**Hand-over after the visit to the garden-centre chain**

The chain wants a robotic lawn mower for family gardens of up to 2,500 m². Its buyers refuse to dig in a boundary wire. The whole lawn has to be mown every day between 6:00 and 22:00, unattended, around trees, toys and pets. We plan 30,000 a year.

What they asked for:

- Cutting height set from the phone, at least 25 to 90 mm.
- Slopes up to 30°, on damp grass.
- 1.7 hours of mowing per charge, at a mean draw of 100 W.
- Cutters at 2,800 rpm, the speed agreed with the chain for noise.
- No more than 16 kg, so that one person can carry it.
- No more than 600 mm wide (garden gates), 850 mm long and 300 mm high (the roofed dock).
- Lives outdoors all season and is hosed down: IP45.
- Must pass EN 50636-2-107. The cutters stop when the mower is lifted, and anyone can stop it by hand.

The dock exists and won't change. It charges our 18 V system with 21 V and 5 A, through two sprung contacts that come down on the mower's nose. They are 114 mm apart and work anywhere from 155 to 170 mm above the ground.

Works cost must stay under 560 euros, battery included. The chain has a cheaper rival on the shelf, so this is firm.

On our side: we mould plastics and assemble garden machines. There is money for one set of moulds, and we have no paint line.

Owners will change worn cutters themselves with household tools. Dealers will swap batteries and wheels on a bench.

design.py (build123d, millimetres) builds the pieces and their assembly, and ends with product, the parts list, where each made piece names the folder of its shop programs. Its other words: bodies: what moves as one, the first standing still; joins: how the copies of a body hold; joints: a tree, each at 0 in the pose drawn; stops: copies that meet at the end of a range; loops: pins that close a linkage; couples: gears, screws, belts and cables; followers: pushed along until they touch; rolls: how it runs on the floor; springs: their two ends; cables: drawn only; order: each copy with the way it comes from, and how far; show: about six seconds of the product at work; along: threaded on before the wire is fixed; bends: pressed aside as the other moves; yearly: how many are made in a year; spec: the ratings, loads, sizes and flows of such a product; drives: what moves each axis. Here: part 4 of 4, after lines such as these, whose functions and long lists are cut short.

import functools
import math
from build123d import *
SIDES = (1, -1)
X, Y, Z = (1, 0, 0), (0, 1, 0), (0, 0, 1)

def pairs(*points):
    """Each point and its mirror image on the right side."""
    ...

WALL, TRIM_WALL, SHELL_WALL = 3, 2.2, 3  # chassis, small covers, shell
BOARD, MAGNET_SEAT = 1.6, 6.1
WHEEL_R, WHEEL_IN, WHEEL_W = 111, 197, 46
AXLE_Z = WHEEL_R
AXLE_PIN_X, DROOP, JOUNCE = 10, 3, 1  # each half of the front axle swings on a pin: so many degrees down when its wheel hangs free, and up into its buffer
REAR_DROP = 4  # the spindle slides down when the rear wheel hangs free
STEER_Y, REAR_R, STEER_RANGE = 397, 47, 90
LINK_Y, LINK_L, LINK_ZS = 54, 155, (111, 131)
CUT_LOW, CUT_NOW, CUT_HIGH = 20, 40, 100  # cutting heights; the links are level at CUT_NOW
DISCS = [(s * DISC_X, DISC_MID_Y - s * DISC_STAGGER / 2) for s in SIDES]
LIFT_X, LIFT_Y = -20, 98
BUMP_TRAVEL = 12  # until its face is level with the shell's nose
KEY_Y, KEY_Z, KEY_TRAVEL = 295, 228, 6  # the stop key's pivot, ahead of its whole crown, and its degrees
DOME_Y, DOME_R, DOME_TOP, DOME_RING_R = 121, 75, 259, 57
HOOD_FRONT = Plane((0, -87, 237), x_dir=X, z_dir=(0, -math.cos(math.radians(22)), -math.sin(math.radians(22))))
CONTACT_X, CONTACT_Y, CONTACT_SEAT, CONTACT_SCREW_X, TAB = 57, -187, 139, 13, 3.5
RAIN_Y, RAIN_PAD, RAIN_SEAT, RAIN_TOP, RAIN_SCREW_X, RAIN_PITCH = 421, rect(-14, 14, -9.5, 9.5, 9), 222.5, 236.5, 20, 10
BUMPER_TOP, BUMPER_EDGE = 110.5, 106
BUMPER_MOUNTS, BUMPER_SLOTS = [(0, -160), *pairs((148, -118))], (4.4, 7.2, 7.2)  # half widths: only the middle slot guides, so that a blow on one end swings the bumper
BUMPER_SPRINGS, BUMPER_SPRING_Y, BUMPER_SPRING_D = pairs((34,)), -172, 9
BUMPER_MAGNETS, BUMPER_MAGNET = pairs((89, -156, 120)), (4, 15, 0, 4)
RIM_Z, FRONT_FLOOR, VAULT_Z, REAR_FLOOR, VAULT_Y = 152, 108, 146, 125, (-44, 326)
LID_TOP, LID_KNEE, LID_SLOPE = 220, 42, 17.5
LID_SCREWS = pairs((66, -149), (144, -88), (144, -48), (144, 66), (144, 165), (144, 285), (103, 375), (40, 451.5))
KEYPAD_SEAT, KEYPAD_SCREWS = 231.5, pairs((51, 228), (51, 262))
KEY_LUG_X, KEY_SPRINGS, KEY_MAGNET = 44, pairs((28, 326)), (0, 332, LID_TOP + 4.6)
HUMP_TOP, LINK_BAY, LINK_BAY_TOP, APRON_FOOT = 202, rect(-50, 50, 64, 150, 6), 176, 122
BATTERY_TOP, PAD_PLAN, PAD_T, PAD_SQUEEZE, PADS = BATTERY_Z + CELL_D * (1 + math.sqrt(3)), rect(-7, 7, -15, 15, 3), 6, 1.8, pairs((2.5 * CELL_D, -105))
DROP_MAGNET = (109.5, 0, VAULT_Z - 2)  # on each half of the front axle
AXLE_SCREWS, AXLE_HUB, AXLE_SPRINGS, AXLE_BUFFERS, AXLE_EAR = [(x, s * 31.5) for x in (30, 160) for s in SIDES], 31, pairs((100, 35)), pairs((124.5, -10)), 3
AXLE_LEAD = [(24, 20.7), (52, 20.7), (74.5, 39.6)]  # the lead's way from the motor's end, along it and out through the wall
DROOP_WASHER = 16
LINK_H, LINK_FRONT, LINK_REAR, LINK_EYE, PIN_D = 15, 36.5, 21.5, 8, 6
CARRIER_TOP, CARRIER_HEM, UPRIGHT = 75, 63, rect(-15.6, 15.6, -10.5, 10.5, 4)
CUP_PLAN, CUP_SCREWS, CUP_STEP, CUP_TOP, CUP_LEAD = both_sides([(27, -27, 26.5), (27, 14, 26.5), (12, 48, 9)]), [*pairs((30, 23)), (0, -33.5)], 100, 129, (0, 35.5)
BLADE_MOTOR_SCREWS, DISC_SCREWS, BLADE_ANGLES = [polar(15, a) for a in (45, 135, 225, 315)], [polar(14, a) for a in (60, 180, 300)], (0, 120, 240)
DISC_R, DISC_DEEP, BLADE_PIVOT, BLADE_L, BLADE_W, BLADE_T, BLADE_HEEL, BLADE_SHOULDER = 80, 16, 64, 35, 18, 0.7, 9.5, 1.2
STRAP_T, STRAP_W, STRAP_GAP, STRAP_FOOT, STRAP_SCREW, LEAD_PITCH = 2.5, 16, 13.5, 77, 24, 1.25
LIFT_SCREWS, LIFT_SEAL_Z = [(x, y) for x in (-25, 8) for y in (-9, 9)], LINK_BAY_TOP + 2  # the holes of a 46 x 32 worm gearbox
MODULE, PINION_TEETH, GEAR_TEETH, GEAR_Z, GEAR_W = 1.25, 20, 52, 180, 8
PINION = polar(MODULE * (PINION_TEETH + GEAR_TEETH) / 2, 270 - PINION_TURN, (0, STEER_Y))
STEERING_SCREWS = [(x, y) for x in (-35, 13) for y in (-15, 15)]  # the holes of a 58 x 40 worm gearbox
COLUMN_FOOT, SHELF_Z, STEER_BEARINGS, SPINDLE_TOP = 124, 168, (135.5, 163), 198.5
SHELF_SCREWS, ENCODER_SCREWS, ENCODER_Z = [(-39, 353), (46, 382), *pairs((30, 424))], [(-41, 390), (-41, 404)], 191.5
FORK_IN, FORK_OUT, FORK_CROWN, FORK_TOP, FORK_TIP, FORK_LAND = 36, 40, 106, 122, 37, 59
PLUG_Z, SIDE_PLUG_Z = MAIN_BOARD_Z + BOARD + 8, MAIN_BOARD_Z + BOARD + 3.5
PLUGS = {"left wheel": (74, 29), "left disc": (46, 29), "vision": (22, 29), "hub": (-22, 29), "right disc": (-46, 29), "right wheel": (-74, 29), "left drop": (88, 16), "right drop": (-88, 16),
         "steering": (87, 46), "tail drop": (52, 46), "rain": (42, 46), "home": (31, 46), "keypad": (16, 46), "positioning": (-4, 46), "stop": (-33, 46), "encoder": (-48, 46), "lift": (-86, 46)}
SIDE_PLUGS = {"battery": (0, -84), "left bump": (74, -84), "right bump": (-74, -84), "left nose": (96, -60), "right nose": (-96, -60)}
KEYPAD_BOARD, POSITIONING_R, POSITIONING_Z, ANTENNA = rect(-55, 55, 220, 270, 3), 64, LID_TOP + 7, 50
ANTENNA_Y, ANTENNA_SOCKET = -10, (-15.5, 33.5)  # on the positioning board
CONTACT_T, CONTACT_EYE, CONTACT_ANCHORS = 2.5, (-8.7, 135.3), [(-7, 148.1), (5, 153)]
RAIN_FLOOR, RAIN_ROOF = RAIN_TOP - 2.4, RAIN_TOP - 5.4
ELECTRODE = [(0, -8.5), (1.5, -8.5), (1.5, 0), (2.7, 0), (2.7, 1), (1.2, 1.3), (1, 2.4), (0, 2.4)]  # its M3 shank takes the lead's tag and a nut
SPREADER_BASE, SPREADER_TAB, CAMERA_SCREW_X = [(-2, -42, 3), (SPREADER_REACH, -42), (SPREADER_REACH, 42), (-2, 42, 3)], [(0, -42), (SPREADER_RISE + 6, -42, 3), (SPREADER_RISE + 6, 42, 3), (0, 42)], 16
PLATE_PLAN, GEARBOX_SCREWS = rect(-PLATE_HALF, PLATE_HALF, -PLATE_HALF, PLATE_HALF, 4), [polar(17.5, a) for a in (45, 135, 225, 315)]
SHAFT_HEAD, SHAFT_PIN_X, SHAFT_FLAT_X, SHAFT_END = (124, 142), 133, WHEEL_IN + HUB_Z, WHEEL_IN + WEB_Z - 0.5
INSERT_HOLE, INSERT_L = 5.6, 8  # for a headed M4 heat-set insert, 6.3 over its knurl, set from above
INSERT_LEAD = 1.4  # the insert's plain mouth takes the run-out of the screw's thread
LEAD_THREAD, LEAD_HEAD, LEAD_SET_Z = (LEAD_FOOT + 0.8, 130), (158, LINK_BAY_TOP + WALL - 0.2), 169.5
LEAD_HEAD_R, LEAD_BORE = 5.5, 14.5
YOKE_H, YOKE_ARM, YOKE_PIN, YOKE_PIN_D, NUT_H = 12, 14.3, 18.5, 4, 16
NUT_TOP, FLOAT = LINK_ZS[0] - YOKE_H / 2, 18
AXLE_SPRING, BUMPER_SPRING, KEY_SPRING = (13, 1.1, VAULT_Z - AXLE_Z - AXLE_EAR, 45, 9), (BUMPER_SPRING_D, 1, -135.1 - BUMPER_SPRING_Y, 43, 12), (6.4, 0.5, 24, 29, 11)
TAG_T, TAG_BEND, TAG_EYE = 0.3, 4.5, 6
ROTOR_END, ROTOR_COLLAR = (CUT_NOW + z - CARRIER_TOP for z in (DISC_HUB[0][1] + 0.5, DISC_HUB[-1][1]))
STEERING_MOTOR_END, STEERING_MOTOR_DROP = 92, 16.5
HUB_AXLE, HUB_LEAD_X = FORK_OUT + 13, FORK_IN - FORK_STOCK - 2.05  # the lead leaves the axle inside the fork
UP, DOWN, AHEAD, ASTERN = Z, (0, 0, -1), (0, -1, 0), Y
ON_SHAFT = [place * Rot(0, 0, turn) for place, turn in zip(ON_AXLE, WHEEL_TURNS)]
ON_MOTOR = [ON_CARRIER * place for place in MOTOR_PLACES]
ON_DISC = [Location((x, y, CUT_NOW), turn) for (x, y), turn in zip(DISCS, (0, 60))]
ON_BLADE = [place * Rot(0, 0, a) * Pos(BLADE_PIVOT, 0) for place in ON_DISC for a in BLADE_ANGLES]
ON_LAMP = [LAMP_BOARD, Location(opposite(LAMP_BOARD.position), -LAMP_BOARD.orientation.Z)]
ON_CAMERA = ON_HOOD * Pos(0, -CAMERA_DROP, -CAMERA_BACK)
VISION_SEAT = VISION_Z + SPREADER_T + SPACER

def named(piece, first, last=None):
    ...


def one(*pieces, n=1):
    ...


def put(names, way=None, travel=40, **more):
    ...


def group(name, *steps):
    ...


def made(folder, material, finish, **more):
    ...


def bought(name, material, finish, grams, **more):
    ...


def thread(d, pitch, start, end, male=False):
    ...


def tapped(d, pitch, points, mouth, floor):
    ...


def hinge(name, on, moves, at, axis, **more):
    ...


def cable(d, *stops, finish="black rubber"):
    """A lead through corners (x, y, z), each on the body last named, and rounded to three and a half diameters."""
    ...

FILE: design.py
def plug(name, z):
    """The last two corners of a lead that comes down from height z into its plug on the main board."""
    return [(*PLUGS[name], z), (*PLUGS[name], PLUG_Z)]


def side_plug(name, out, aside=0):
    """The same for a plug at the board's edge."""
    x, y = SIDE_PLUGS[name]
    return [(x + math.copysign(out, x), y + aside, SIDE_PLUG_Z), (x, y + aside, SIDE_PLUG_Z)] if "nose" in name else [(x, y - out, SIDE_PLUG_Z), (x, y, SIDE_PLUG_Z)]


def link_angle(cut):
    return math.asin((cut - CUT_NOW) / LINK_L)


def nut_height(cut):
    """How far the nut stands from where it is drawn, for a cutting height."""
    return (LIFT_Y - LINK_Y) * math.tan(link_angle(cut))


GREY, DARK, BLACK, CHASSIS = "#85888e plastic", "#414143 plastic", "#1f1f20 plastic", "#3a3a3c plastic"
HANDS = ("left", "right")
WHEEL_MOTOR = "brushless planetary gear motor 42 mm, 18 V 30 W, 100:1, 40 rpm, 5 N m, Hall encoder, cross-drilled shaft 8 mm, IP65"
BLADE_MOTOR = "brushless motor 44 mm, 18 V 60 W, 2800 rpm, 0.2 N m, two ball bearings, shaft seal, shaft 8 mm with a collar, a flat and an M4 end hole, Hall encoder"
HUB_MOTOR = "geared brushless hub motor 76 x 59, 18 V 32 W, 10:1, 100 rpm, 3 N m, with encoder and CAN driver, IPX6, lead inboard of the fork with an 8 mm round in-line plug"
LIFT_GEARMOTOR = "worm gear motor 12 V 60 rpm, 0.28 N m, 46 x 32, shaft 6 mm, Hall encoder, EMI capacitors"
STEERING_GEARMOTOR = "worm gear motor 12 V 60 rpm, 1 N m, 58 x 40, shaft 8 mm, EMI capacitors"
ENCODER = "magnetic encoder ring and reader 30, bore 17, absolute 12 bit"
STEER_RATIO, LIFT_RANGE = GEAR_TEETH / PINION_TEETH, [round(nut_height(cut), 2) for cut in (CUT_LOW, CUT_HIGH)]
WHEEL_SPEED, REAR_SPEED = (round(math.degrees(450 / r)) for r in (WHEEL_R, REAR_R))  # 0.45 m/s
SCREWS = {"TAPPING 3.9x13": ("Lid", "Hatch", "Shell", "Skirt", "Handle", "Bumper", "Axle", "Cup", "Steering", "Lamp", "Bracket", "Strap", "Droop"),
          "TAPPING 2.9x9.5": ("Main board", "Contact", "Rain sensor", "Hood", "Cover", "Encoder", "Sensor", "Keypad", "Magnet"), "TAPPING 2.9x16": ("Dome", "Vision board", "Console"),
          "ISO7380 M3x6": ("Camera",), "ISO7380 M3x8": ("Lift motor",), "ISO7380 M4x8": ("Gearbox", "Blade motor", "Steering motor"), "ISO7380 M4x10": ("Disc", "Hub"), "ISO7380 M6x16": ("Wheel",),
          "ISO4026 M4x12": ("Hub set",), "ISO4026 M3x3": ("Lift set",)}

PIECES = {
    "Shell": made("shell", "ASA", GREY), "Skirt": made("skirt", "ASA", GREY), "Bumper": made("bumper", "PP", BLACK),
    "Left lamp lens": made("left_lens", "PC", "white plastic"), "Right lamp lens": made("right_lens", "PC", "white plastic"),
    "Left lamp housing": made("left_lamp_housing", "ASA", BLACK), "Right lamp housing": made("right_lamp_housing", "ASA", BLACK),
    "Left vent insert": made("left_vent", "ASA", BLACK), "Right vent insert": made("right_vent", "ASA", BLACK),
    "Contact holder": made("contact_holder", "ASA", GREY), "Charging blade": made("charging_blade", "brass C260", "nickel"),
    "Rain sensor": made("rain_sensor", "ASA", BLACK), "Rain electrode": made("rain_electrode", "stainless steel 304", "stainless steel", threads=[thread(3, 0.5, (0, 0, ELECTRODE[0][1]), (0, 0, -0.5), True)]),
    "Camera hood": made("hood", "ASA", DARK), "Camera bezel": made("bezel", "ASA", BLACK), "Camera bracket": made("camera_bracket", "aluminium 5052-H32", "aluminium"),
    "Antenna dome": made("dome", "ASA", GREY), "Console": made("console", "ASA", DARK), "Keypad": made("keypad", "TPU", "#5c5d60 plastic"), "Stop key": made("stop_key", "ASA", "#f8354f plastic"),
    "Handle": made("handle", "PP-GF30", "#555557 plastic"), "Tub": made("tub", "PP-GF30", CHASSIS), "Lid": made("lid", "PP-GF30", BLACK), "Chassis seal": made("chassis_seal", "silicone", "light grey plastic"),
    "Hood seal": made("hood_seal", "foam", "black rubber"), "Console seal": made("console_seal", "foam", "black rubber"),
    "Battery hatch": made("hatch", "PP-GF30", CHASSIS), "Hatch gasket": made("hatch_gasket", "foam", "black rubber"), "Battery pad": made("battery_pad", "foam", "dark grey plastic"),
    "Pivot bracket": made("pivot_bracket", "stainless steel 304", "stainless steel"), "Axle pin": made("axle_pin", "stainless steel 303", "stainless steel"),
    "Upper axle housing": made("upper_axle_housing", "PA6-GF30", CHASSIS), "Lower axle housing": made("lower_axle_housing", "PA6-GF30", CHASSIS),
    "Motor plate": made("motor_plate", "galvanised steel DX51D", "zinc steel"), "Bearing collar": made("bearing_collar", "PA6-GF30", CHASSIS),
    "Wheel shaft": made("wheel_shaft", "stainless steel 303", "stainless steel", threads=[thread(6, 1, (0, 0, SHAFT_END), (0, 0, SHAFT_END - 17))]),
    "Wheel hub": made("wheel_hub", "sintered stainless steel", "stainless steel"),
    "Wheel core": made("wheel_core", "PP-GF30", "#ff7420 plastic"), "Front tyre": made("tread", "rubber EPDM", "black rubber"), "Wheel cover": made("wheel_cover", "ASA", GREY), "Hub cap": made("hub_cap", "TPU", GREY),
    "Deck link": made("link", "PA6-GF30", "#9a9aa0 plastic"), "Front link pin": made("front_link_pin", "stainless steel 303", "stainless steel"), "Rear link pin": made("rear_link_pin", "stainless steel 303", "stainless steel"),
    "Deck carrier": made("carrier", "PP-GF30", CHASSIS), "Motor cup": made("motor_cup", "PP-GF30", CHASSIS), "Cup gasket": made("cup_gasket", "foam", "black rubber"),
    "Disc hub": made("disc_hub", "aluminium 6061-T6", "aluminium"), "Cutting disc": made("disc", "PA6-GF30", BLACK), "Blade": made("blade", "stainless steel 420", "stainless steel"),
    "Blade screw": made("blade_screw", "bolt steel 23MnB4", "zinc steel", threads=[thread(4, 0.7, (0, 0, 7.2), (0, 0, BLADE_SHOULDER), True)]),
    "Lift yoke": made("lift_yoke", "PA6-GF30", BLACK), "Lift strap": made("lift_strap", "stainless steel 304", "stainless steel"),
    "Lead screw": made("lead_screw", "stainless steel 303", "stainless steel", threads=[thread(8, LEAD_PITCH, (0, 0, LEAD_THREAD[0]), (0, 0, LEAD_THREAD[1]), True), thread(3, 0.5, (LEAD_HEAD_R, 0, LEAD_SET_Z), (3, 0, LEAD_SET_Z))]),
    "Lift nut": made("lift_nut", "acetal (POM)", "white plastic", threads=[thread(8, LEAD_PITCH, (0, 0, 0), (0, 0, -NUT_H))]),
    "Steering housing": made("steering_housing", "PA6-GF30", CHASSIS), "Steering gear": made("steering_gear", "PA6-GF30", "white plastic"), "Steering pinion": made("steering_pinion", "sintered steel", "steel"),
    "Spindle": made("spindle", "stainless steel 303", "stainless steel"), "Fork": made("fork", "aluminium A380", "aluminium"), "Rear tyre": made("rear_tyre", "rubber EPDM", "black rubber"),
    "Axle spring": made("axle_spring", "stainless steel 304", "stainless steel"), "Bumper spring": made("bumper_spring", "stainless steel 304", "stainless steel"), "Stop key spring": made("key_spring", "stainless steel 304", "stainless steel"),
    **{name: made(folder, "FR4", "green plastic") for name, folder in (("Main board", "main_board"), ("Vision board", "vision_board"), ("Positioning board", "positioning_board"), ("Keypad board", "keypad_board"), ("Lamp board", "lamp_board"), ("Hall sensor board", "sensor_board"))},

    "Battery": bought("lithium-ion battery pack 5S4P 18650, 18 V 10 Ah, with protection board, fuse and thermistor, 30 A, lead with an XT60I plug", "lithium-ion cells in a PVC sleeve", "blue plastic", 1050),
    "Wheel gearmotor": bought(WHEEL_MOTOR, "steel", "steel", 620, threads=tapped(4, 0.7, GEARBOX_SCREWS, 0, -8)), "Wheel gearmotor shaft": bought(WHEEL_MOTOR, "steel", "steel", 20),
    "Blade motor": bought(BLADE_MOTOR, "steel", "zinc steel", 260, threads=tapped(4, 0.7, BLADE_MOTOR_SCREWS, 0, 7)), "Blade motor rotor": bought(BLADE_MOTOR, "steel", "steel", 100, threads=tapped(4, 0.7, [(0, 0)], ROTOR_END, ROTOR_END + 11)),
    "Lift gearmotor": bought(LIFT_GEARMOTOR, "zinc alloy", "zinc", 155, threads=tapped(3, 0.5, LIFT_SCREWS, 0, -5)), "Lift gearmotor shaft": bought(LIFT_GEARMOTOR, "steel", "steel", 9),
    "Steering gearmotor": bought(STEERING_GEARMOTOR, "zinc alloy", "zinc", 390, threads=tapped(4, 0.7, STEERING_SCREWS, 0, -6)), "Steering gearmotor shaft": bought(STEERING_GEARMOTOR, "steel", "steel", 19),
    "Hub motor axle": bought(HUB_MOTOR, "steel", "steel", 340, threads=[thread(10, 1, (0, 0, s * HUB_AXLE), (0, 0, s * (FORK_IN + 2)), True) for s in SIDES]), "Hub motor shell": bought(HUB_MOTOR, "aluminium", "dark grey paint", 190),
    "Steering encoder ring": bought(ENCODER, "bonded ferrite", "black plastic", 12), "Steering encoder reader": bought(ENCODER, "PBT", "black plastic", 5),
    "Stereo camera": bought("stereo camera module, 60 mm base, MIPI CSI-2, 3.3 V 1 W", "aluminium", "black paint", 32, threads=tapped(3, 0.5, pairs((CAMERA_SCREW_X, 0)), 0, 5)),
    "Camera window": bought("cover glass 1.5 mm with black border print, cut to shape", "glass", "#2c2c2e paint", 13),  # clear before the lenses
    "RTK antenna": bought("active stacked GNSS patch antenna L1/L2 with SAW filters and 28 dB LNA, 3.3 V 15 mA, 50 x 50 x 12, U.FL lead", "ceramic", "#d8c9a8 paint", 95),
    "Vision processor": bought("vision processor 5 TOPS with memory, BGA-324, 15 x 15, 2.5 W", "silicon", "black plastic", 1),
    "Heat sink": bought("heat sink 40 x 40 x 20, 7 fins, black anodised, with thermal tape, 8 K/W", "aluminium", "black paint", 31),
    "Thermal pad": bought("self-adhesive soft thermal gap pad 14 x 14 x 3, 3 W/mK", "acrylic rubber", "light blue plastic", 1.5), "Board spacer": bought("spacer sleeve 3.2 x 6 x 4, aluminium", "aluminium", "aluminium", 0.2),
    **{f"{use} grommet": bought(f"slit sealing cable grommet for a 16 mm hole in a 3 mm panel, for {leads} mm", "rubber EPDM", "black rubber", 2)
       for use, leads in (("Motor lead", "two leads of 4"), ("Nose lead", "two leads of 2.5"), ("Rain lead", "two leads of 1.6"), ("Cup", "one lead of 4"))},
    "Spindle plug": bought("slit wire seal for a 9 mm bore and a lead of 4 mm", "silicone", "black rubber", 0.7), "Vent plug": bought("push-in pressure vent with PTFE membrane for a 14 mm hole, IP67", "TPE", "black plastic", 1.5),
    "Wheel seal": bought("rotary shaft seal 12 x 30 x 7, type AS, nbr", "rubber", "black rubber", 6), "Steering seal": bought("rotary shaft seal 20 x 32 x 7, type AS, nbr", "rubber", "black rubber", 5),
    "Axle bush": bought("flanged plain bush 10 x 12 x 10, flange 18, plastic", "acetal", "light grey plastic", 0.7), "Link bush": bought("flanged plain bush 6 x 8 x 8, flange 12, plastic", "acetal", "light grey plastic", 0.3),
    "Lead screw bush": bought("flanged plain bush 6 x 8 x 4, flange 12, plastic", "acetal", "light grey plastic", 0.2),
    "Shaft circlip": bought("shaft circlip DIN 471 12 x 1, groove 11.5 x 1.1", "spring steel", "blackened steel", 0.5, flexible=True), "Spindle circlip": bought("shaft circlip DIN 471 17 x 1, groove 16.2 x 1.1", "spring steel", "blackened steel", 0.8, flexible=True),
    "Blade insert": bought("headed heat-set insert M4 x 8, 6.3 over the knurl, for a 5.6 hole, with a plain mouth", "brass", "brass", 1.1, threads=tapped(4, 0.7, [(0, 0)], -INSERT_LEAD, -INSERT_L - 0.8)),
    **{f"{use} washer": bought(f"large or penny washer M4, {d} x {t}, stainless", "stainless steel", "stainless steel", grams) for use, d, t, grams in (("Bumper", 20, 1.2, 2.8), ("Droop", DROOP_WASHER, 1.2, 1.8), ("Hub", 12, 1, 0.8))},
    "Bearing spacer": bought("spacer sleeve 12.2 x 16 x 17, steel", "steel", "zinc steel", 11), "Steering spacer": bought("spacer sleeve 17.2 x 20 x 20.5, steel", "steel", "zinc steel", 13),
    "Axle buffer": bought("self-adhesive rubber buffer 14 x 9, 70 Shore A", "rubber EPDM", "black rubber", 1.6),
    "Wheel washer": bought("large washer ISO 7093 M6, 6.4 x 18 x 1.6, stainless", "stainless steel", "stainless steel", 2.8),
    **{f"{place} bearing {part} ring": bought(f"deep-groove ball bearing {size}", "bearing steel 100Cr6", "steel", share * grams)
       for place, size, grams in (("Wheel", "6001-2RS, 12 x 28 x 8", 22), ("Steering", "6903-2RS, 17 x 30 x 7", 18)) for part, share in (("inner", 0.25), ("outer", 0.75))},
    **{f"{use} screw": {"bought": f"{size} stainless" + " with locking patch" * size.startswith("ISO")} for size, uses in SCREWS.items() for use in uses},
    "Shaft cross pin": bought("slotted spring pin ISO 8752 3 x 16, heavy duty, 6.32 kN", "spring steel", "blackened steel", 0.5, flexible=True),
    "Stop key pin": bought("half-length grooved pin ISO 8745 3 x 10, stainless", "stainless steel", "stainless steel", 0.55),
    "Bumper magnet": bought("ring magnet 15 x 4 x 4, magnetised along, neodymium, epoxy-coated", "neodymium magnet", "black paint", 4.9),
    "Drop ring magnet": bought("ring magnet 60 x 52 x 2.5, magnetised along, bonded ferrite", "bonded ferrite", "black plastic", 6.5),
    "Fork cable tie": bought("cable tie 2.5 x 140, black nylon, 80 N", "pa66", "black plastic", 0.3, flexible=True),
    "Sealing washer": bought("bonded seal M3, 3.6 x 7.5 x 1, stainless and nitrile", "stainless steel", "stainless steel", 0.2),
    "Solder tag": bought("solder tag M3, tail bent up 90 deg", "brass, tinned", "tin", 0.1), "Cable tie": bought("cable tie 2.5 x 100, black nylon, 80 N", "pa66", "black plastic", 0.2, flexible=True),
    "Motor O-ring": {"bought": "ORING 38x1.5"}, "Lift O-ring": {"bought": "ORING 10.7x1.5"}, "Electrode nut": {"bought": "ISO10511 M3 stainless"},
    "Dome O-ring": {"bought": "ORING 140x3"}, "Steering O-ring": {"bought": "ORING 35x2.5"}, "Magnet": {"bought": "MAGNET 6x3"}, "Drop magnet": {"bought": "MAGNET 8x3"},
    "Axle pin clip": {"bought": "DIN6799 8"}, "Link pin clip": {"bought": "DIN6799 5"}, "Hub nut": {"bought": "ISO10511 M10x1 stainless"},
}

BODIES = {
    "chassis": ["Tub-1"],
    **{f"{hand} axle": [*one("Upper axle housing", "Lower axle housing", "Axle buffer", "Drop magnet", "Wheel gearmotor", "Motor plate", "Bearing collar", "Wheel seal", n=n),
                        *[name for piece, k in (("Axle screw", 4), ("Gearbox screw", 4), ("Wheel bearing outer ring", 2), ("Axle bush", 2)) for name in named(piece, k * n - k + 1, k * n)]] for n, hand in enumerate(HANDS, 1)},
    **{f"{hand} wheel": [*one("Wheel gearmotor shaft", "Wheel shaft", "Shaft cross pin", "Bearing spacer", "Shaft circlip", "Wheel hub", "Wheel core", "Front tyre", "Wheel cover", "Wheel washer", "Wheel screw", "Hub cap", n=n),
                         *named("Wheel bearing inner ring", 2 * n - 1, 2 * n), *named("Cover screw", 5 * n - 4, 5 * n)] for n, hand in enumerate(HANDS, 1)},
    "steering rings": ["Steering spacer-1", *named("Steering bearing inner ring", 1, 2)],
    "fork": [*one("Fork", "Spindle", "Steering gear", "Drop ring magnet", "Spindle circlip", "Steering encoder ring", "Spindle plug", "Hub motor axle", "Fork cable tie"), *named("Hub nut", 1, 2)],
    "steering pinion": one("Steering pinion", "Steering gearmotor shaft"), "rear wheel": one("Hub motor shell", "Rear tyre"),
    "lead screw": one("Lead screw", "Lift set screw", "Lift gearmotor shaft"), "lift nut": ["Lift nut-1"], "lift yoke": ["Lift yoke-1"],
    "lower link": ["Deck link-1", *named("Link bush", 1, 4)], "upper link": ["Deck link-2", "Magnet-1", *named("Cable tie", 1, 4), *named("Link bush", 5, 8)],
    "deck": ["Deck carrier-1", *named("Blade motor screw", 1, 8), *named("Cup screw", 1, 6), *named("Link pin clip", 5, 8), *named("Cup grommet", 1, 2), *[name for n in (1, 2) for name in one("Blade motor", "Motor O-ring", "Cup gasket", "Motor cup", "Rear link pin", n=n)]],
    **{f"{hand} disc": [*one("Blade motor rotor", "Disc hub", "Hub set screw", "Hub washer", "Hub screw", "Cutting disc", n=n), *[name for piece in ("Disc screw", "Blade insert", "Blade screw") for name in named(piece, 3 * n - 2, 3 * n)]] for n, hand in enumerate(HANDS, 1)},
    **{f"blade {n}": named("Blade", n) for n in range(1, 7)},
    "bumper": ["Bumper-1", *named("Bumper magnet", 1, 2), *named("Magnet screw", 1, 2)], "stop key": ["Stop key-1", "Magnet-2"],
}

# The blade screws have a locking patch like the other machine screws
JOINS = [
    *[[f"{hand.title()} {piece}-1", "Shell-1", "glue"] for hand in HANDS for piece in ("lamp lens", "vent insert")],
    ["Camera bezel-1", "Camera hood-1", "glue"], ["Camera window-1", "Camera bezel-1", "glue"], ["Keypad-1", "Console-1", "glue"], ["RTK antenna-1", "Positioning board-1", "glue"],
    ["Vision processor-1", "Vision board-1", "solder"], ["Thermal pad-1", "Camera bracket-1", "glue"], ["Heat sink-1", "Camera bracket-1", "glue"], ["Chassis seal-1", "Tub-1", "press"], ["Spindle plug-1", "Spindle-1", "press"], ["Lead screw bush-1", "Lift strap-1", "press"],
    ["Magnet-1", "Deck link-2", "glue"], ["Magnet-2", "Stop key-1", "glue"], *[[tie, "Deck link-2", "tie"] for tie in named("Cable tie", 1, 4)], ["Rain lead grommet-1", "Lid-1", "press"],
    ["Drop ring magnet-1", "Steering gear-1", "glue"], ["Fork cable tie-1", "Fork-1", "tie"],
    *[[f"{a}-{n}", b if b[-1].isdigit() else f"{b}-{n}", how] for n in (1, 2) for a, b, how in (
        ("Stop key pin", "Lid-1", "press"), ("Shaft cross pin", "Wheel shaft", "press"), ("Motor lead grommet", "Tub-1", "press"), ("Nose lead grommet", "Tub-1", "press"),
        ("Contact holder", "Charging blade", "overmould"), ("Battery pad", "Battery-1", "glue"), ("Axle buffer", "Upper axle housing", "glue"), ("Drop magnet", "Upper axle housing", "glue"), ("Wheel seal", "Bearing collar", "press"),
        ("Front tyre", "Wheel core", "press"), ("Hub cap", "Wheel cover", "snap"), ("Steering bearing outer ring", "Steering housing-1", "press"), ("Rear link pin", "Deck carrier-1", "press"))],
    *[[f"Wheel bearing {part} ring-{n}", f"{seat}-{(n + 1) // 2}", "press"] for n in range(1, 5) for part, seat in (("outer", "Bearing collar"), ("inner", "Wheel shaft"))],
    *[[f"Link bush-{n}", f"Deck link-{(n + 3) // 4}", "press"] for n in range(1, 9)], *[[f"Blade insert-{n}", f"Cutting disc-{(n + 2) // 3}", "press"] for n in range(1, 7)],
    ["Steering seal-1", "Steering housing-1", "press"], ["Steering pinion-1", "Steering gearmotor shaft-1", "glue"], ["Spindle-1", "Fork-1", "press"], ["Steering encoder ring-1", "Spindle-1", "glue"], ["Rear tyre-1", "Hub motor shell-1", "press"],
]

JOINTS = [
    *[hinge(f"{hand} suspension", "chassis", f"{hand} axle", (s * AXLE_PIN_X, 0, AXLE_Z), (0, -s, 0), range=[-DROOP, JOUNCE], lifted=True) for hand, s in zip(HANDS, SIDES)],
    *[hinge(f"{hand} wheel", f"{hand} axle", f"{hand} wheel", (s * (WHEEL_IN + WHEEL_W / 2), 0, AXLE_Z), X) for hand, s in zip(HANDS, SIDES)],
    hinge("steering", "chassis", "steering rings", (0, STEER_Y, STEER_BEARINGS[0]), Z, range=[-STEER_RANGE, STEER_RANGE]),
    {"name": "rear drop", "type": "slide", "on": "steering rings", "moves": "fork", "at": [0, STEER_Y, STEER_BEARINGS[0]], "axis": list(Z), "range": [-REAR_DROP, 0], "lifted": True},
    hinge("steering pinion", "chassis", "steering pinion", (*PINION, SHELF_Z), Z),
    hinge("rear wheel", "fork", "rear wheel", (0, STEER_Y, REAR_R), X),
    {"name": "lift", "type": "slide", "on": "chassis", "moves": "lift nut", "at": [LIFT_X, LIFT_Y, NUT_TOP], "axis": list(Z), "range": LIFT_RANGE},
    hinge("lead screw", "chassis", "lead screw", (LIFT_X, LIFT_Y, LINK_BAY_TOP), Z),
    {"name": "deck float", "type": "slide", "on": "lift nut", "moves": "lift yoke", "at": [LIFT_X, LIFT_Y, LINK_ZS[0]], "axis": list(Z), "range": [0, FLOAT]},  # at this cut; from the lowest it floats 24, up to the same height
    hinge("lower link", "chassis", "lower link", (0, LINK_Y, LINK_ZS[0]), X, range=[round(math.degrees(link_angle(cut)) + more, 1) for cut, more in ((CUT_LOW, -0.2), (CUT_HIGH, 0.2))]),
    hinge("deck level", "lower link", "deck", (0, LINK_Y + LINK_L, LINK_ZS[0]), X),
    hinge("upper link", "chassis", "upper link", (0, LINK_Y, LINK_ZS[1]), X),
    *[hinge(f"{hand} disc", "deck", f"{hand} disc", (*p, CARRIER_TOP), Z) for hand, p in zip(HANDS, DISCS)],
    *[hinge(f"blade {n}", f"{HANDS[n > 3]} disc", f"blade {n}", place.position, Z) for n, place in enumerate(ON_BLADE, 1)],
    {"name": "bumper", "type": "slide", "on": "chassis", "moves": "bumper", "at": [*BUMPER_MOUNTS[0], BUMPER_TOP], "axis": list(Y), "range": [0, BUMP_TRAVEL]},
    hinge("stop key", "chassis", "stop key", (0, KEY_Y, KEY_Z), (-1, 0, 0), range=[0, KEY_TRAVEL]),
]


def axle_steps(n, s):
    """The bearings go onto the bare shaft, pressed through their inner rings and the spacer; only then is it pinned to its motor."""
    out, back = (s, 0, 0), (-s, 0, 0)
    rings = lambda k: one("Wheel bearing outer ring", "Wheel bearing inner ring", n=k)
    collar = group(f"collar {n}", put(f"Bearing collar-{n}"), put(rings(2 * n - 1), back), put(f"Bearing spacer-{n}", out), put(rings(2 * n), out))
    shaft = group(f"shaft {n}", put(f"Wheel shaft-{n}"), collar, put(f"@collar {n}", out, 90), put(f"Shaft circlip-{n}", out, 55), put(f"Wheel seal-{n}", out, 55))
    drive = group(f"drive {n}", put(one("Wheel gearmotor", "Wheel gearmotor shaft", n=n)), put(f"Motor plate-{n}", out), put(named("Gearbox screw", 4 * n - 3, 4 * n), out), shaft, put(f"@shaft {n}", out),
                  put(f"Shaft cross pin-{n}", (ON_SHAFT[n - 1] * Pos(0, 1, 0)).position - ON_SHAFT[n - 1].position, 25))
    return [group(f"axle {n}", put(f"Lower axle housing-{n}"), drive, put(f"@drive {n}", UP, 60), put(named("Axle bush", 2 * n - 1, 2 * n), UP), put(f"Upper axle housing-{n}", UP, 60),
                  put(named("Axle screw", 4 * n - 3, 4 * n), DOWN), put(one("Axle buffer", "Drop magnet", n=n), UP)),
            put(f"Axle spring-{n}", DOWN, 50), put(f"@axle {n}", DOWN, 70), put(f"Axle pin-{n}", ASTERN, 80), put(named("Axle pin clip", 2 * n - 1, 2 * n), DOWN, 12), put(f"Droop washer-{n}", DOWN), put(f"Droop screw-{n}", DOWN)]


def link_group(n):
    bushes = [put(f"Link bush-{4 * n - 3 + k}", (way, 0, 0), 9) for k, way in enumerate((1, -1, -1, 1))]
    return group(f"link {n}", put(f"Deck link-{n}"), *bushes, *[put("Magnet-1", UP)] * (n - 1))


def wheel_steps(n, s):
    out, back = (s, 0, 0), (-s, 0, 0)
    return [group(f"wheel {n}", put(f"Wheel core-{n}"), put(f"Front tyre-{n}", back, 70), put(f"Wheel cover-{n}", out), put(named("Cover screw", 5 * n - 4, 5 * n), back)),
            put(f"Wheel hub-{n}", out), put(f"@wheel {n}", out, 80), put(f"Wheel washer-{n}", out), put(f"Wheel screw-{n}", out), put(f"Hub cap-{n}", out)]


def disc_steps(n):
    three = lambda piece: named(piece, 3 * n - 2, 3 * n)
    return [group(f"disc {n}", put(f"Cutting disc-{n}"), put(three("Blade insert"), UP), put(three("Blade"), DOWN), put(three("Blade screw"), DOWN)), put(f"@disc {n}", DOWN), put(three("Disc screw"), DOWN)]


LOOK = tuple(HOOD_FRONT.z_dir)
ORDER = [
    put("Tub-1"), put("Vent plug-1", DOWN), put(named("Hall sensor board", 1, 5), UP, 100), put(named("Sensor screw", 1, 10), UP, 100),
    group("lift", put(one("Lift gearmotor", "Lift gearmotor shaft")), put("Lead screw-1", DOWN), put("Lift set screw-1", X, 20)),
    put("Lift O-ring-1", UP), put("@lift", UP, 140), put(named("Sealing washer", 1, 4), DOWN, 80), put(named("Lift motor screw", 1, 4), DOWN, 80),
    put("Pivot bracket-1", DOWN, 60), put(named("Bracket screw", 1, 4), DOWN, 60), *axle_steps(1, 1), *axle_steps(2, -1),
    group("deck", put("Deck carrier-1"), put(named("Motor O-ring", 1, 2), UP), *[put(one("Blade motor", "Blade motor rotor", n=n), UP) for n in (1, 2)], put(named("Blade motor screw", 1, 8), DOWN), put(named("Disc hub", 1, 2), DOWN),
          put(named("Hub washer", 1, 2), DOWN), put(named("Hub screw", 1, 2), DOWN),
          *[put(f"Hub set screw-{n}", (place * Pos(1, 0, 0)).position - place.position, 18) for n, place in enumerate(ON_DISC, 1)],
          put(named("Cup gasket", 1, 2), UP, 60), put(named("Motor cup", 1, 2), UP, 60), put(named("Cup screw", 1, 6), UP, 60), put(named("Cup grommet", 1, 2), UP),
          *[step for n in (1, 2) for step in (link_group(n), put(f"@link {n}", UP, 50), put(f"Rear link pin-{n}", X, 60) if n == 2 else put(f"Rear link pin-{n}", (-1, 0, 0), 60), put(named("Link pin clip", 2 * n + 3, 2 * n + 4), DOWN, 8))],
          put(named("Cable tie", 1, 4), in_place="tied")),
    put("@deck", DOWN, 80), put(named("Front link pin", 1, 2), X, 100), put(named("Link pin clip", 1, 4), DOWN, 8), put(named("Motor lead grommet", 1, 2), UP, 100),
    put("Lift yoke-1", DOWN, 70, turn={"at": [LIFT_X, LIFT_Y, 0], "axis": list(Z), "angle": 60}), put("Lift nut-1", DOWN, 60), group("strap", put("Lift strap-1"), put("Lead screw bush-1", UP, 110)), put("@strap", DOWN, 110), put(named("Strap screw", 1, 2), DOWN, 110),
    group("column", put("Steering housing-1"), put(one("Steering bearing outer ring", "Steering bearing inner ring"), DOWN), put("Steering spacer-1", UP), put(one("Steering bearing outer ring", "Steering bearing inner ring", n=2), UP), put("Steering seal-1", DOWN),
          put(one("Steering gearmotor", "Steering gearmotor shaft"), DOWN), put(named("Steering motor screw", 1, 4), UP), put("Steering pinion-1", UP)),
    put("Steering O-ring-1", UP, 60), put("@column", UP, 70), put(named("Steering screw", 1, 4), UP),
    group("rear wheel", put("Fork-1"), put("Spindle-1", UP), group("hub", put(one("Hub motor axle", "Hub motor shell")), put("Rear tyre-1", X, 80)), put("@hub", DOWN, 70), put("Hub nut-1", X), put("Hub nut-2", (-1, 0, 0)),
          put("Fork cable tie-1", in_place="tied")),
    put("@rear wheel", DOWN, 100), put("Steering gear-1", UP), put("Drop ring magnet-1", UP), put("Spindle circlip-1", UP), put("Hall sensor board-7", UP), put(named("Sensor screw", 13, 14), UP),
    put(one("Steering encoder ring", "Steering encoder reader"), UP), put(named("Encoder screw", 1, 2), UP), put("Spindle plug-1", UP),
    put("Main board-1", UP, 60), put(named("Main board screw", 1, 6), UP, 60), put("Chassis seal-1", UP, 70),
    group("top", put("Lid-1"), put("Rain lead grommet-1", UP), put("Hall sensor board-6", DOWN, 80), put(named("Sensor screw", 11, 12), DOWN, 80), put("Handle-1", UP, 70), put(named("Handle screw", 1, 2), DOWN),
          group("positioning", put("Positioning board-1"), put("RTK antenna-1", UP)), put("Dome O-ring-1", UP), put("@positioning", UP), put("Antenna dome-1", UP), put(named("Dome screw", 1, 3), DOWN, 90),
          group("console", put("Console-1"), put("Keypad-1", UP), put("Keypad board-1", DOWN), put(named("Keypad screw", 1, 4), DOWN)), put("Console seal-1", UP), put("@console", UP, 50), put(named("Console screw", 1, 4), DOWN, 80),
          put(named("Stop key spring", 1, 2), UP), group("key", put("Stop key-1"), put("Magnet-2", DOWN)), put("@key", UP), put("Stop key pin-1", X, 60), put("Stop key pin-2", (-1, 0, 0), 60),
          put("Hood seal-1", UP, 80),
          group("shell", put("Shell-1"), put(one("Left lamp lens", "Right lamp lens", "Left vent insert", "Right vent insert"), DOWN, 140), put(named("Lamp board", 1, 2), DOWN),
                *[step for n in (1, 2) for step in (group(f"contact {n}", put(f"Charging blade-{n}"), put(f"Contact holder-{n}", DOWN)), put(f"@contact {n}", DOWN, 70))], put(named("Contact screw", 1, 4), DOWN),  # each holder is moulded round its blade
                put(one("Left lamp housing", "Right lamp housing"), DOWN, 50), put(named("Lamp screw", 1, 4), DOWN),
                group("rain", put("Rain sensor-1"), put(named("Rain electrode", 1, 2), UP), put(named("Solder tag", 1, 2), DOWN), put(named("Electrode nut", 1, 2), DOWN)), put("@rain", DOWN, 140), put(named("Rain sensor screw", 1, 2), DOWN, 130)),
          put("@shell", UP, 170), put(named("Shell screw", 1, 6), DOWN, 110),
          group("camera", put("Camera bracket-1"), put("Heat sink-1", DOWN), put("Stereo camera-1", LOOK), put(named("Camera screw", 1, 2), [-v for v in LOOK], 20)), put("@camera", UP),
          put(["Thermal pad-1", *named("Board spacer", 1, 4)], UP), group("vision", put("Vision board-1"), put("Vision processor-1", DOWN)), put("@vision", UP), put(named("Vision board screw", 1, 4), UP),
          group("hood", put("Camera hood-1"), put("Camera bezel-1", LOOK), put("Camera window-1", LOOK)), put("@hood", path=[[0, 0, 8], list(HOOD_FRONT.y_dir * 80)]), put(named("Hood screw", 1, 4), DOWN, 110)),
    put("@top", UP, 130),  # its leads are long enough to be plugged in while it is held this far up
    put(named("Lid screw", 1, len(LID_SCREWS)), DOWN, 120), put(named("Nose lead grommet", 1, 2), DOWN, 60), put("Skirt-1", DOWN, 150), put(named("Skirt screw", 1, 6), DOWN, 100),
    group("bumper", put("Bumper-1"), put(named("Bumper magnet", 1, 2) + named("Bumper spring", 1, 2), UP), put(named("Magnet screw", 1, 2), UP)), put("@bumper", DOWN, 70), put(named("Bumper washer", 1, 3), DOWN), put(named("Bumper screw", 1, 3), DOWN),
    *wheel_steps(1, 1), *wheel_steps(2, -1), *disc_steps(1), *disc_steps(2),
    group("battery", put("Battery hatch-1"), put("Battery-1", UP, 70), put(named("Battery pad", 1, 2), UP), put("Hatch gasket-1", UP)), put("@battery", DOWN, 70), put(named("Hatch screw", 1, 4), DOWN, 70),
]


def side_leads(hand, s, lamp, motor):
    """Wheel motor, disc motor, lamp, charging blade, bump sensor and wheel-drop sensor of one side."""
    at = lambda *corners: [(s * x, y, z) for x, y, z in corners]
    cup = lambda y, z: tuple((motor * Pos(0, y, z)).position)
    lamp_plug = lambda y: tuple((lamp * Pos(0, y, BOARD + 3)).position)
    cup_y, tied, bump, drop = cup(CUP_LEAD[1], 0)[1], LINK_FRONT + 3.7, BUMPER_MAGNETS[0][0], DROP_MAGNET[0]
    return [cable(4, f"{hand} axle", *at(*[(x, y, AXLE_Z) for x, y in [(18, 18), *AXLE_LEAD]]), "chassis", *at((74.5, 60, 124), (74.5, 60, 190)), *plug(f"{hand} wheel", 190)),
            cable(4, "deck", cup(21, 80.5), cup(CUP_LEAD[1], 80.5), cup(CUP_LEAD[1], 120), *at((37, cup_y, 120), (37, 166, 120)), "upper link", *at((tied, 126, LINK_ZS[1]), (tied, 84, LINK_ZS[1])),
                  "chassis", *at((69.5, 60, 126), (69.5, 60, 186)), *plug(f"{hand} disc", 186)),
            cable(2.5, lamp_plug(10), lamp_plug(24), *at((164, -128, 124.6), (164, -86, 124.6), (136, -86, 124.6), (136, -86, 96), (112, -92, 96), (112, -92, 140)), *side_plug(f"{hand} nose", 14, 2)),
            cable(2.5, *at((CONTACT_X, CONTACT_Y + CONTACT_EYE[0], CONTACT_EYE[1]), (CONTACT_X + 9, CONTACT_Y + CONTACT_EYE[0], 131), (82, -190, 131), (100, -150, 131), (164, -128, 131), (164, -82, 131), (140, -82, 131), (140, -82, 93), (108, -92, 93), (108, -92, 140)),
                  *side_plug(f"{hand} nose", 11, -2), finish="red plastic" if s > 0 else "black plastic"),
            cable(2.5, *at((bump, -113.5, 124), (bump, -100, 124)), *side_plug(f"{hand} bump", 14)),
            cable(2.5, *at((drop, 15.2, 155.6), (drop, 28, 155.6), (drop, 28, 180)), *plug(f"{hand} drop", 180))]


def from_tail(name, aside=0, z=0):
    """The last corners of a lead that runs forward in its lane, and drops into its plug."""
    x, y = PLUGS[name]
    return [(x + aside, 285, LANE + z), (x + aside, y, LANE + z), (x + aside, y, PLUG_Z)]


LANE, LOOP_Z, PACK_LEAD = HUMP_TOP + WALL + 6, 192, BATTERY_TOP + 2.6  # the leads from the tail pass between the deck's well and the lid; the lid's leads lie in loops over the main board
CABLES = [
    *[lead for side in zip(HANDS, SIDES, ON_LAMP, ON_MOTOR) for lead in side_leads(*side)],
    cable(5, (-30, -104, BATTERY_TOP), (-30, -92, PACK_LEAD), (-30, -58, PACK_LEAD), (35, -58, PACK_LEAD), (35, -121, PACK_LEAD), (0, -121, 160), (*SIDE_PLUGS["battery"], SIDE_PLUG_Z)),  # the loop lets the pack down
    cable(4, "fork", (HUB_LEAD_X, STEER_Y, REAR_R + 5), (HUB_LEAD_X, STEER_Y, 100), (-1, STEER_Y, 100), (0, STEER_Y, 185), "chassis", (0, STEER_Y, 213), (-24, 355, LANE - 3), *from_tail("hub", z=-3)),
    cable(3, *[(PINION[0] + STEERING_MOTOR_END + out, PINION[1], SHELF_Z - STEERING_MOTOR_DROP) for out in (0, 13)], (87, 310, LANE), *from_tail("steering")),
    cable(2.5, (-26, STEER_Y - 8, ENCODER_Z + 3), (-26, 372, ENCODER_Z + 3), (-48, 335, LANE), *from_tail("encoder")),
    cable(2.5, (43.8, STEER_Y, ENCODER_Z + 4.5), (57, STEER_Y, ENCODER_Z + 4.5), (52, 335, LANE), *from_tail("tail drop")),
    cable(3, (LIFT_X - 70, LIFT_Y, 191.5), (LIFT_X - 86, LIFT_Y, 191.5), *plug("lift", 191.5)),
    cable(2.5, (22, 98, 185.5), (22, 76, 185.5), *plug("home", 185.5)),
    cable(2.5, (0, 316, 210.5), (0, 303, 210.5), *from_tail("stop", z=2)),
    *[cable(1.6, (s * RAIN_PITCH / 2, RAIN_Y - TAG_BEND, RAIN_ROOF - TAG_EYE), (s * RAIN_PITCH / 2, RAIN_Y - TAG_BEND, 213), (10 + s * 4, 402, 217), (20 + s * 2, 388, 227), (30 + s, 366, 229), (30 + s, 366, LANE), *from_tail("rain", s)) for s in SIDES],
    cable(2.5, (0, 220, KEYPAD_SEAT - 2.5), (0, 208, KEYPAD_SEAT - 2.5), (0, 208, LANE), (14, 190, LANE), (14, 60, LANE), (12, 2, LOOP_Z), (34, 2, LOOP_Z), (34, 24, LOOP_Z), *plug("keypad", LOOP_Z)),
    cable(3, (0, DOME_Y + 46, POSITIONING_Z + 4.5), (0, DOME_Y + 57, POSITIONING_Z + 4.5), (0, DOME_Y + 57, LANE), (-10, 60, LANE), (-10, 2, LOOP_Z), (-38, 2, LOOP_Z), (-38, 38, LOOP_Z), *plug("positioning", LOOP_Z)),
    cable(1.2, *[(ANTENNA_SOCKET[0], DOME_Y + y, POSITIONING_Z + BOARD + 1.8) for y in (ANTENNA_Y + ANTENNA / 2, ANTENNA_SOCKET[1])]),
    cable(3, (0, 0, VISION_SEAT + 4.5), (0, 16, VISION_SEAT + 4.5), (0, 16, 181), (0, -40, 181), (34, -40, 181), (34, 0, 181), *plug("vision", 181)),
    cable(1.6, *[tuple((ON_CAMERA * Pos(x, 0, 4.5)).position) for x in (40, 46.5)], (46, -25, VISION_SEAT + 3), (38, -25, VISION_SEAT + 3)),
]

product = {
    "name": "Robotic lawn mower",
    "yearly": 30000,
    "pieces": PIECES, "bodies": BODIES, "joins": JOINS, "joints": JOINTS,
    "drives": [
        *[{"joint": f"{hand} wheel", "by": one("Wheel gearmotor", "Wheel gearmotor shaft", n=n), "rated": 5, "peak": 10, "speed": WHEEL_SPEED} for n, hand in enumerate(HANDS, 1)],
        {"joint": "rear wheel", "by": one("Hub motor axle", "Hub motor shell"), "rated": 2, "peak": 6, "speed": REAR_SPEED},
        {"joint": "steering", "by": one("Steering gearmotor", "Steering gearmotor shaft"), "rated": 2.1, "peak": 4, "speed": 90},
        {"joint": "lift", "by": one("Lift gearmotor", "Lift gearmotor shaft"), "rated": 180, "peak": 300, "speed": 0.8 * LEAD_PITCH},  # 51 N and 3.5 mm/s at the deck, which weighs 13 N
        *[{"joint": f"{hand} disc", "by": one("Blade motor", "Blade motor rotor", n=n), "rated": 0.2, "peak": 0.33, "speed": 2800 * 6} for n, hand in enumerate(HANDS, 1)]],
    "couples": [{"follows": "steering pinion", "drive": "steering", "ratio": -STEER_RATIO, "between": one("Steering pinion", "Steering gear")},
                {"follows": "lead screw", "drive": "lift", "ratio": -360 / LEAD_PITCH, "between": one("Lead screw", "Lift nut")}],
    "followers": [{"joint": "deck float", "between": one("Lift yoke", "Lift nut"), "toward": -1}],
    "loops": [{"between": ["lower link", "lift yoke"], "type": "slot", "at": [LIFT_X, LIFT_Y, LINK_ZS[0]], "axis": list(X), "along": list(Y)},
              {"between": ["upper link", "deck"], "at": [0, LINK_Y + LINK_L, LINK_ZS[1]], "axis": list(X)}],
    "bends": [[buffer, "Tub-1"] for buffer in named("Axle buffer", 1, 2)],  # the mower stands on them

    "stops": [*[{"joint": f"{hand} suspension", "at": at, "between": pair} for n, hand in enumerate(HANDS, 1) for at, pair in ((-DROOP, one("Lower axle housing", "Droop washer", n=n)), (JOUNCE, [f"Axle buffer-{n}", "Tub-1"]))],
              {"joint": "rear drop", "at": -REAR_DROP, "between": ["Steering gear-1", "Steering bearing inner ring-2"]}, {"joint": "rear drop", "at": 0, "between": one("Spindle", "Steering bearing inner ring")},
              *[{"joint": "bumper", "at": at, "between": one("Bumper", "Tub")} for at in (0, BUMP_TRAVEL)], *[{"joint": "stop key", "at": at, "between": one("Stop key", "Lid")} for at in (0, KEY_TRAVEL)]],
    "springs": [*[{"copy": f"Axle spring-{n}", "from": [f"{HANDS[n - 1]} axle", [*p, AXLE_Z + AXLE_EAR]], "to": ["chassis", [*p, VAULT_Z]]} for n, p in enumerate(AXLE_SPRINGS, 1)],
                *[{"copy": f"Bumper spring-{n}", "from": ["bumper", [x, BUMPER_SPRING_Y, BUMPER_TOP + BUMPER_SPRING_D / 2]], "to": ["chassis", [x, BUMPER_SPRING_Y + BUMPER_SPRING[2], BUMPER_TOP + BUMPER_SPRING_D / 2]]} for n, (x,) in enumerate(BUMPER_SPRINGS, 1)],
                *[{"copy": f"Stop key spring-{n}", "from": ["chassis", [*p, LID_TOP]], "to": ["stop key", [*p, LID_TOP + KEY_SPRING[2]]]} for n, p in enumerate(KEY_SPRINGS, 1)]],
    "rolls": {"along": list(AHEAD), "wheels": [["left wheel", "Front tyre-1"], ["right wheel", "Front tyre-2"], ["rear wheel", "Rear tyre-1"]]},
    # Rails and leads:
    #   18 V (15 to 21) from the pack through an XT60I plug (30 A), a 20 A fuse and the main switch, two FETs that the power key turns on and the controller holds on. Off, the mower draws nothing.
    #   hub motor 1.8 and 5.4 A, and two bridges that pulse the 12 V motors (steering 1.2 and 1.9 A, lift 0.3 and 0.5 A).
    #   The charging blades feed the pack with 21 V 5 A through the two nose leads, a shunt and a FET, which the controller opens when the pack is full, hot or frozen. These leads also carry the lamps' 12 V.
    #   12 V 1 A from a step-down converter: gate drive, lamps and sounder. 5 V 2 A: vision and positioning boards, Hall sensors in the motors. 3.3 V 0.3 A: controller, keypad, encoders, Hall sensor boards.
    #   Each wheel and disc lead has three phases and five Hall wires; the hub lead has supply, CAN and RUN; the positioning lead has the receiver's line and the app's. A lead of several cores is one line here
    #   There are no brakes. The stop key's magnet nears two Hall sensors; through its comparator either one pulls RUN low, and gates then short the windings, apart from the processors.
    #   Each of the three wheels drops when it leaves the ground, and takes its magnet away from a sensor. Any one of them, an unplugged sensor or RUN pulls CUT low, and the discs' low FETs short the windings:
    #   16 A at first, and a disc is under 100 rpm in 0.3 s. The accelerometer senses tilt. All magnets are fitted so that the sensors' reading rises as they near.
    "cables": CABLES,
    "order": ORDER,
    "show": [{"move": {"lift": LIFT_RANGE[1]}, "seconds": 1.2}, {"move": {"lift": LIFT_RANGE[0]}, "seconds": 1.2}, {"light": True, "move": {"roll": 500, "left disc": 1800, "right disc": 1800}, "seconds": 2.2, "steady": True},
             {"move": {"steering": 60, "left disc": 2520, "right disc": 2520}, "seconds": 0.8}, {"move": {"steering": 0, "lift": 0, "bumper": BUMP_TRAVEL}, "seconds": 0.8}, {"move": {"bumper": 0, "stop key": KEY_TRAVEL}, "seconds": 0.4}],
    "spec": {"size": [513, 741, 259], "grams": 13700, "volts": 18, "watts": 100, "ip": 45, "run_hours": 1.7, "use": "outdoor", "rpm": 2800},
}
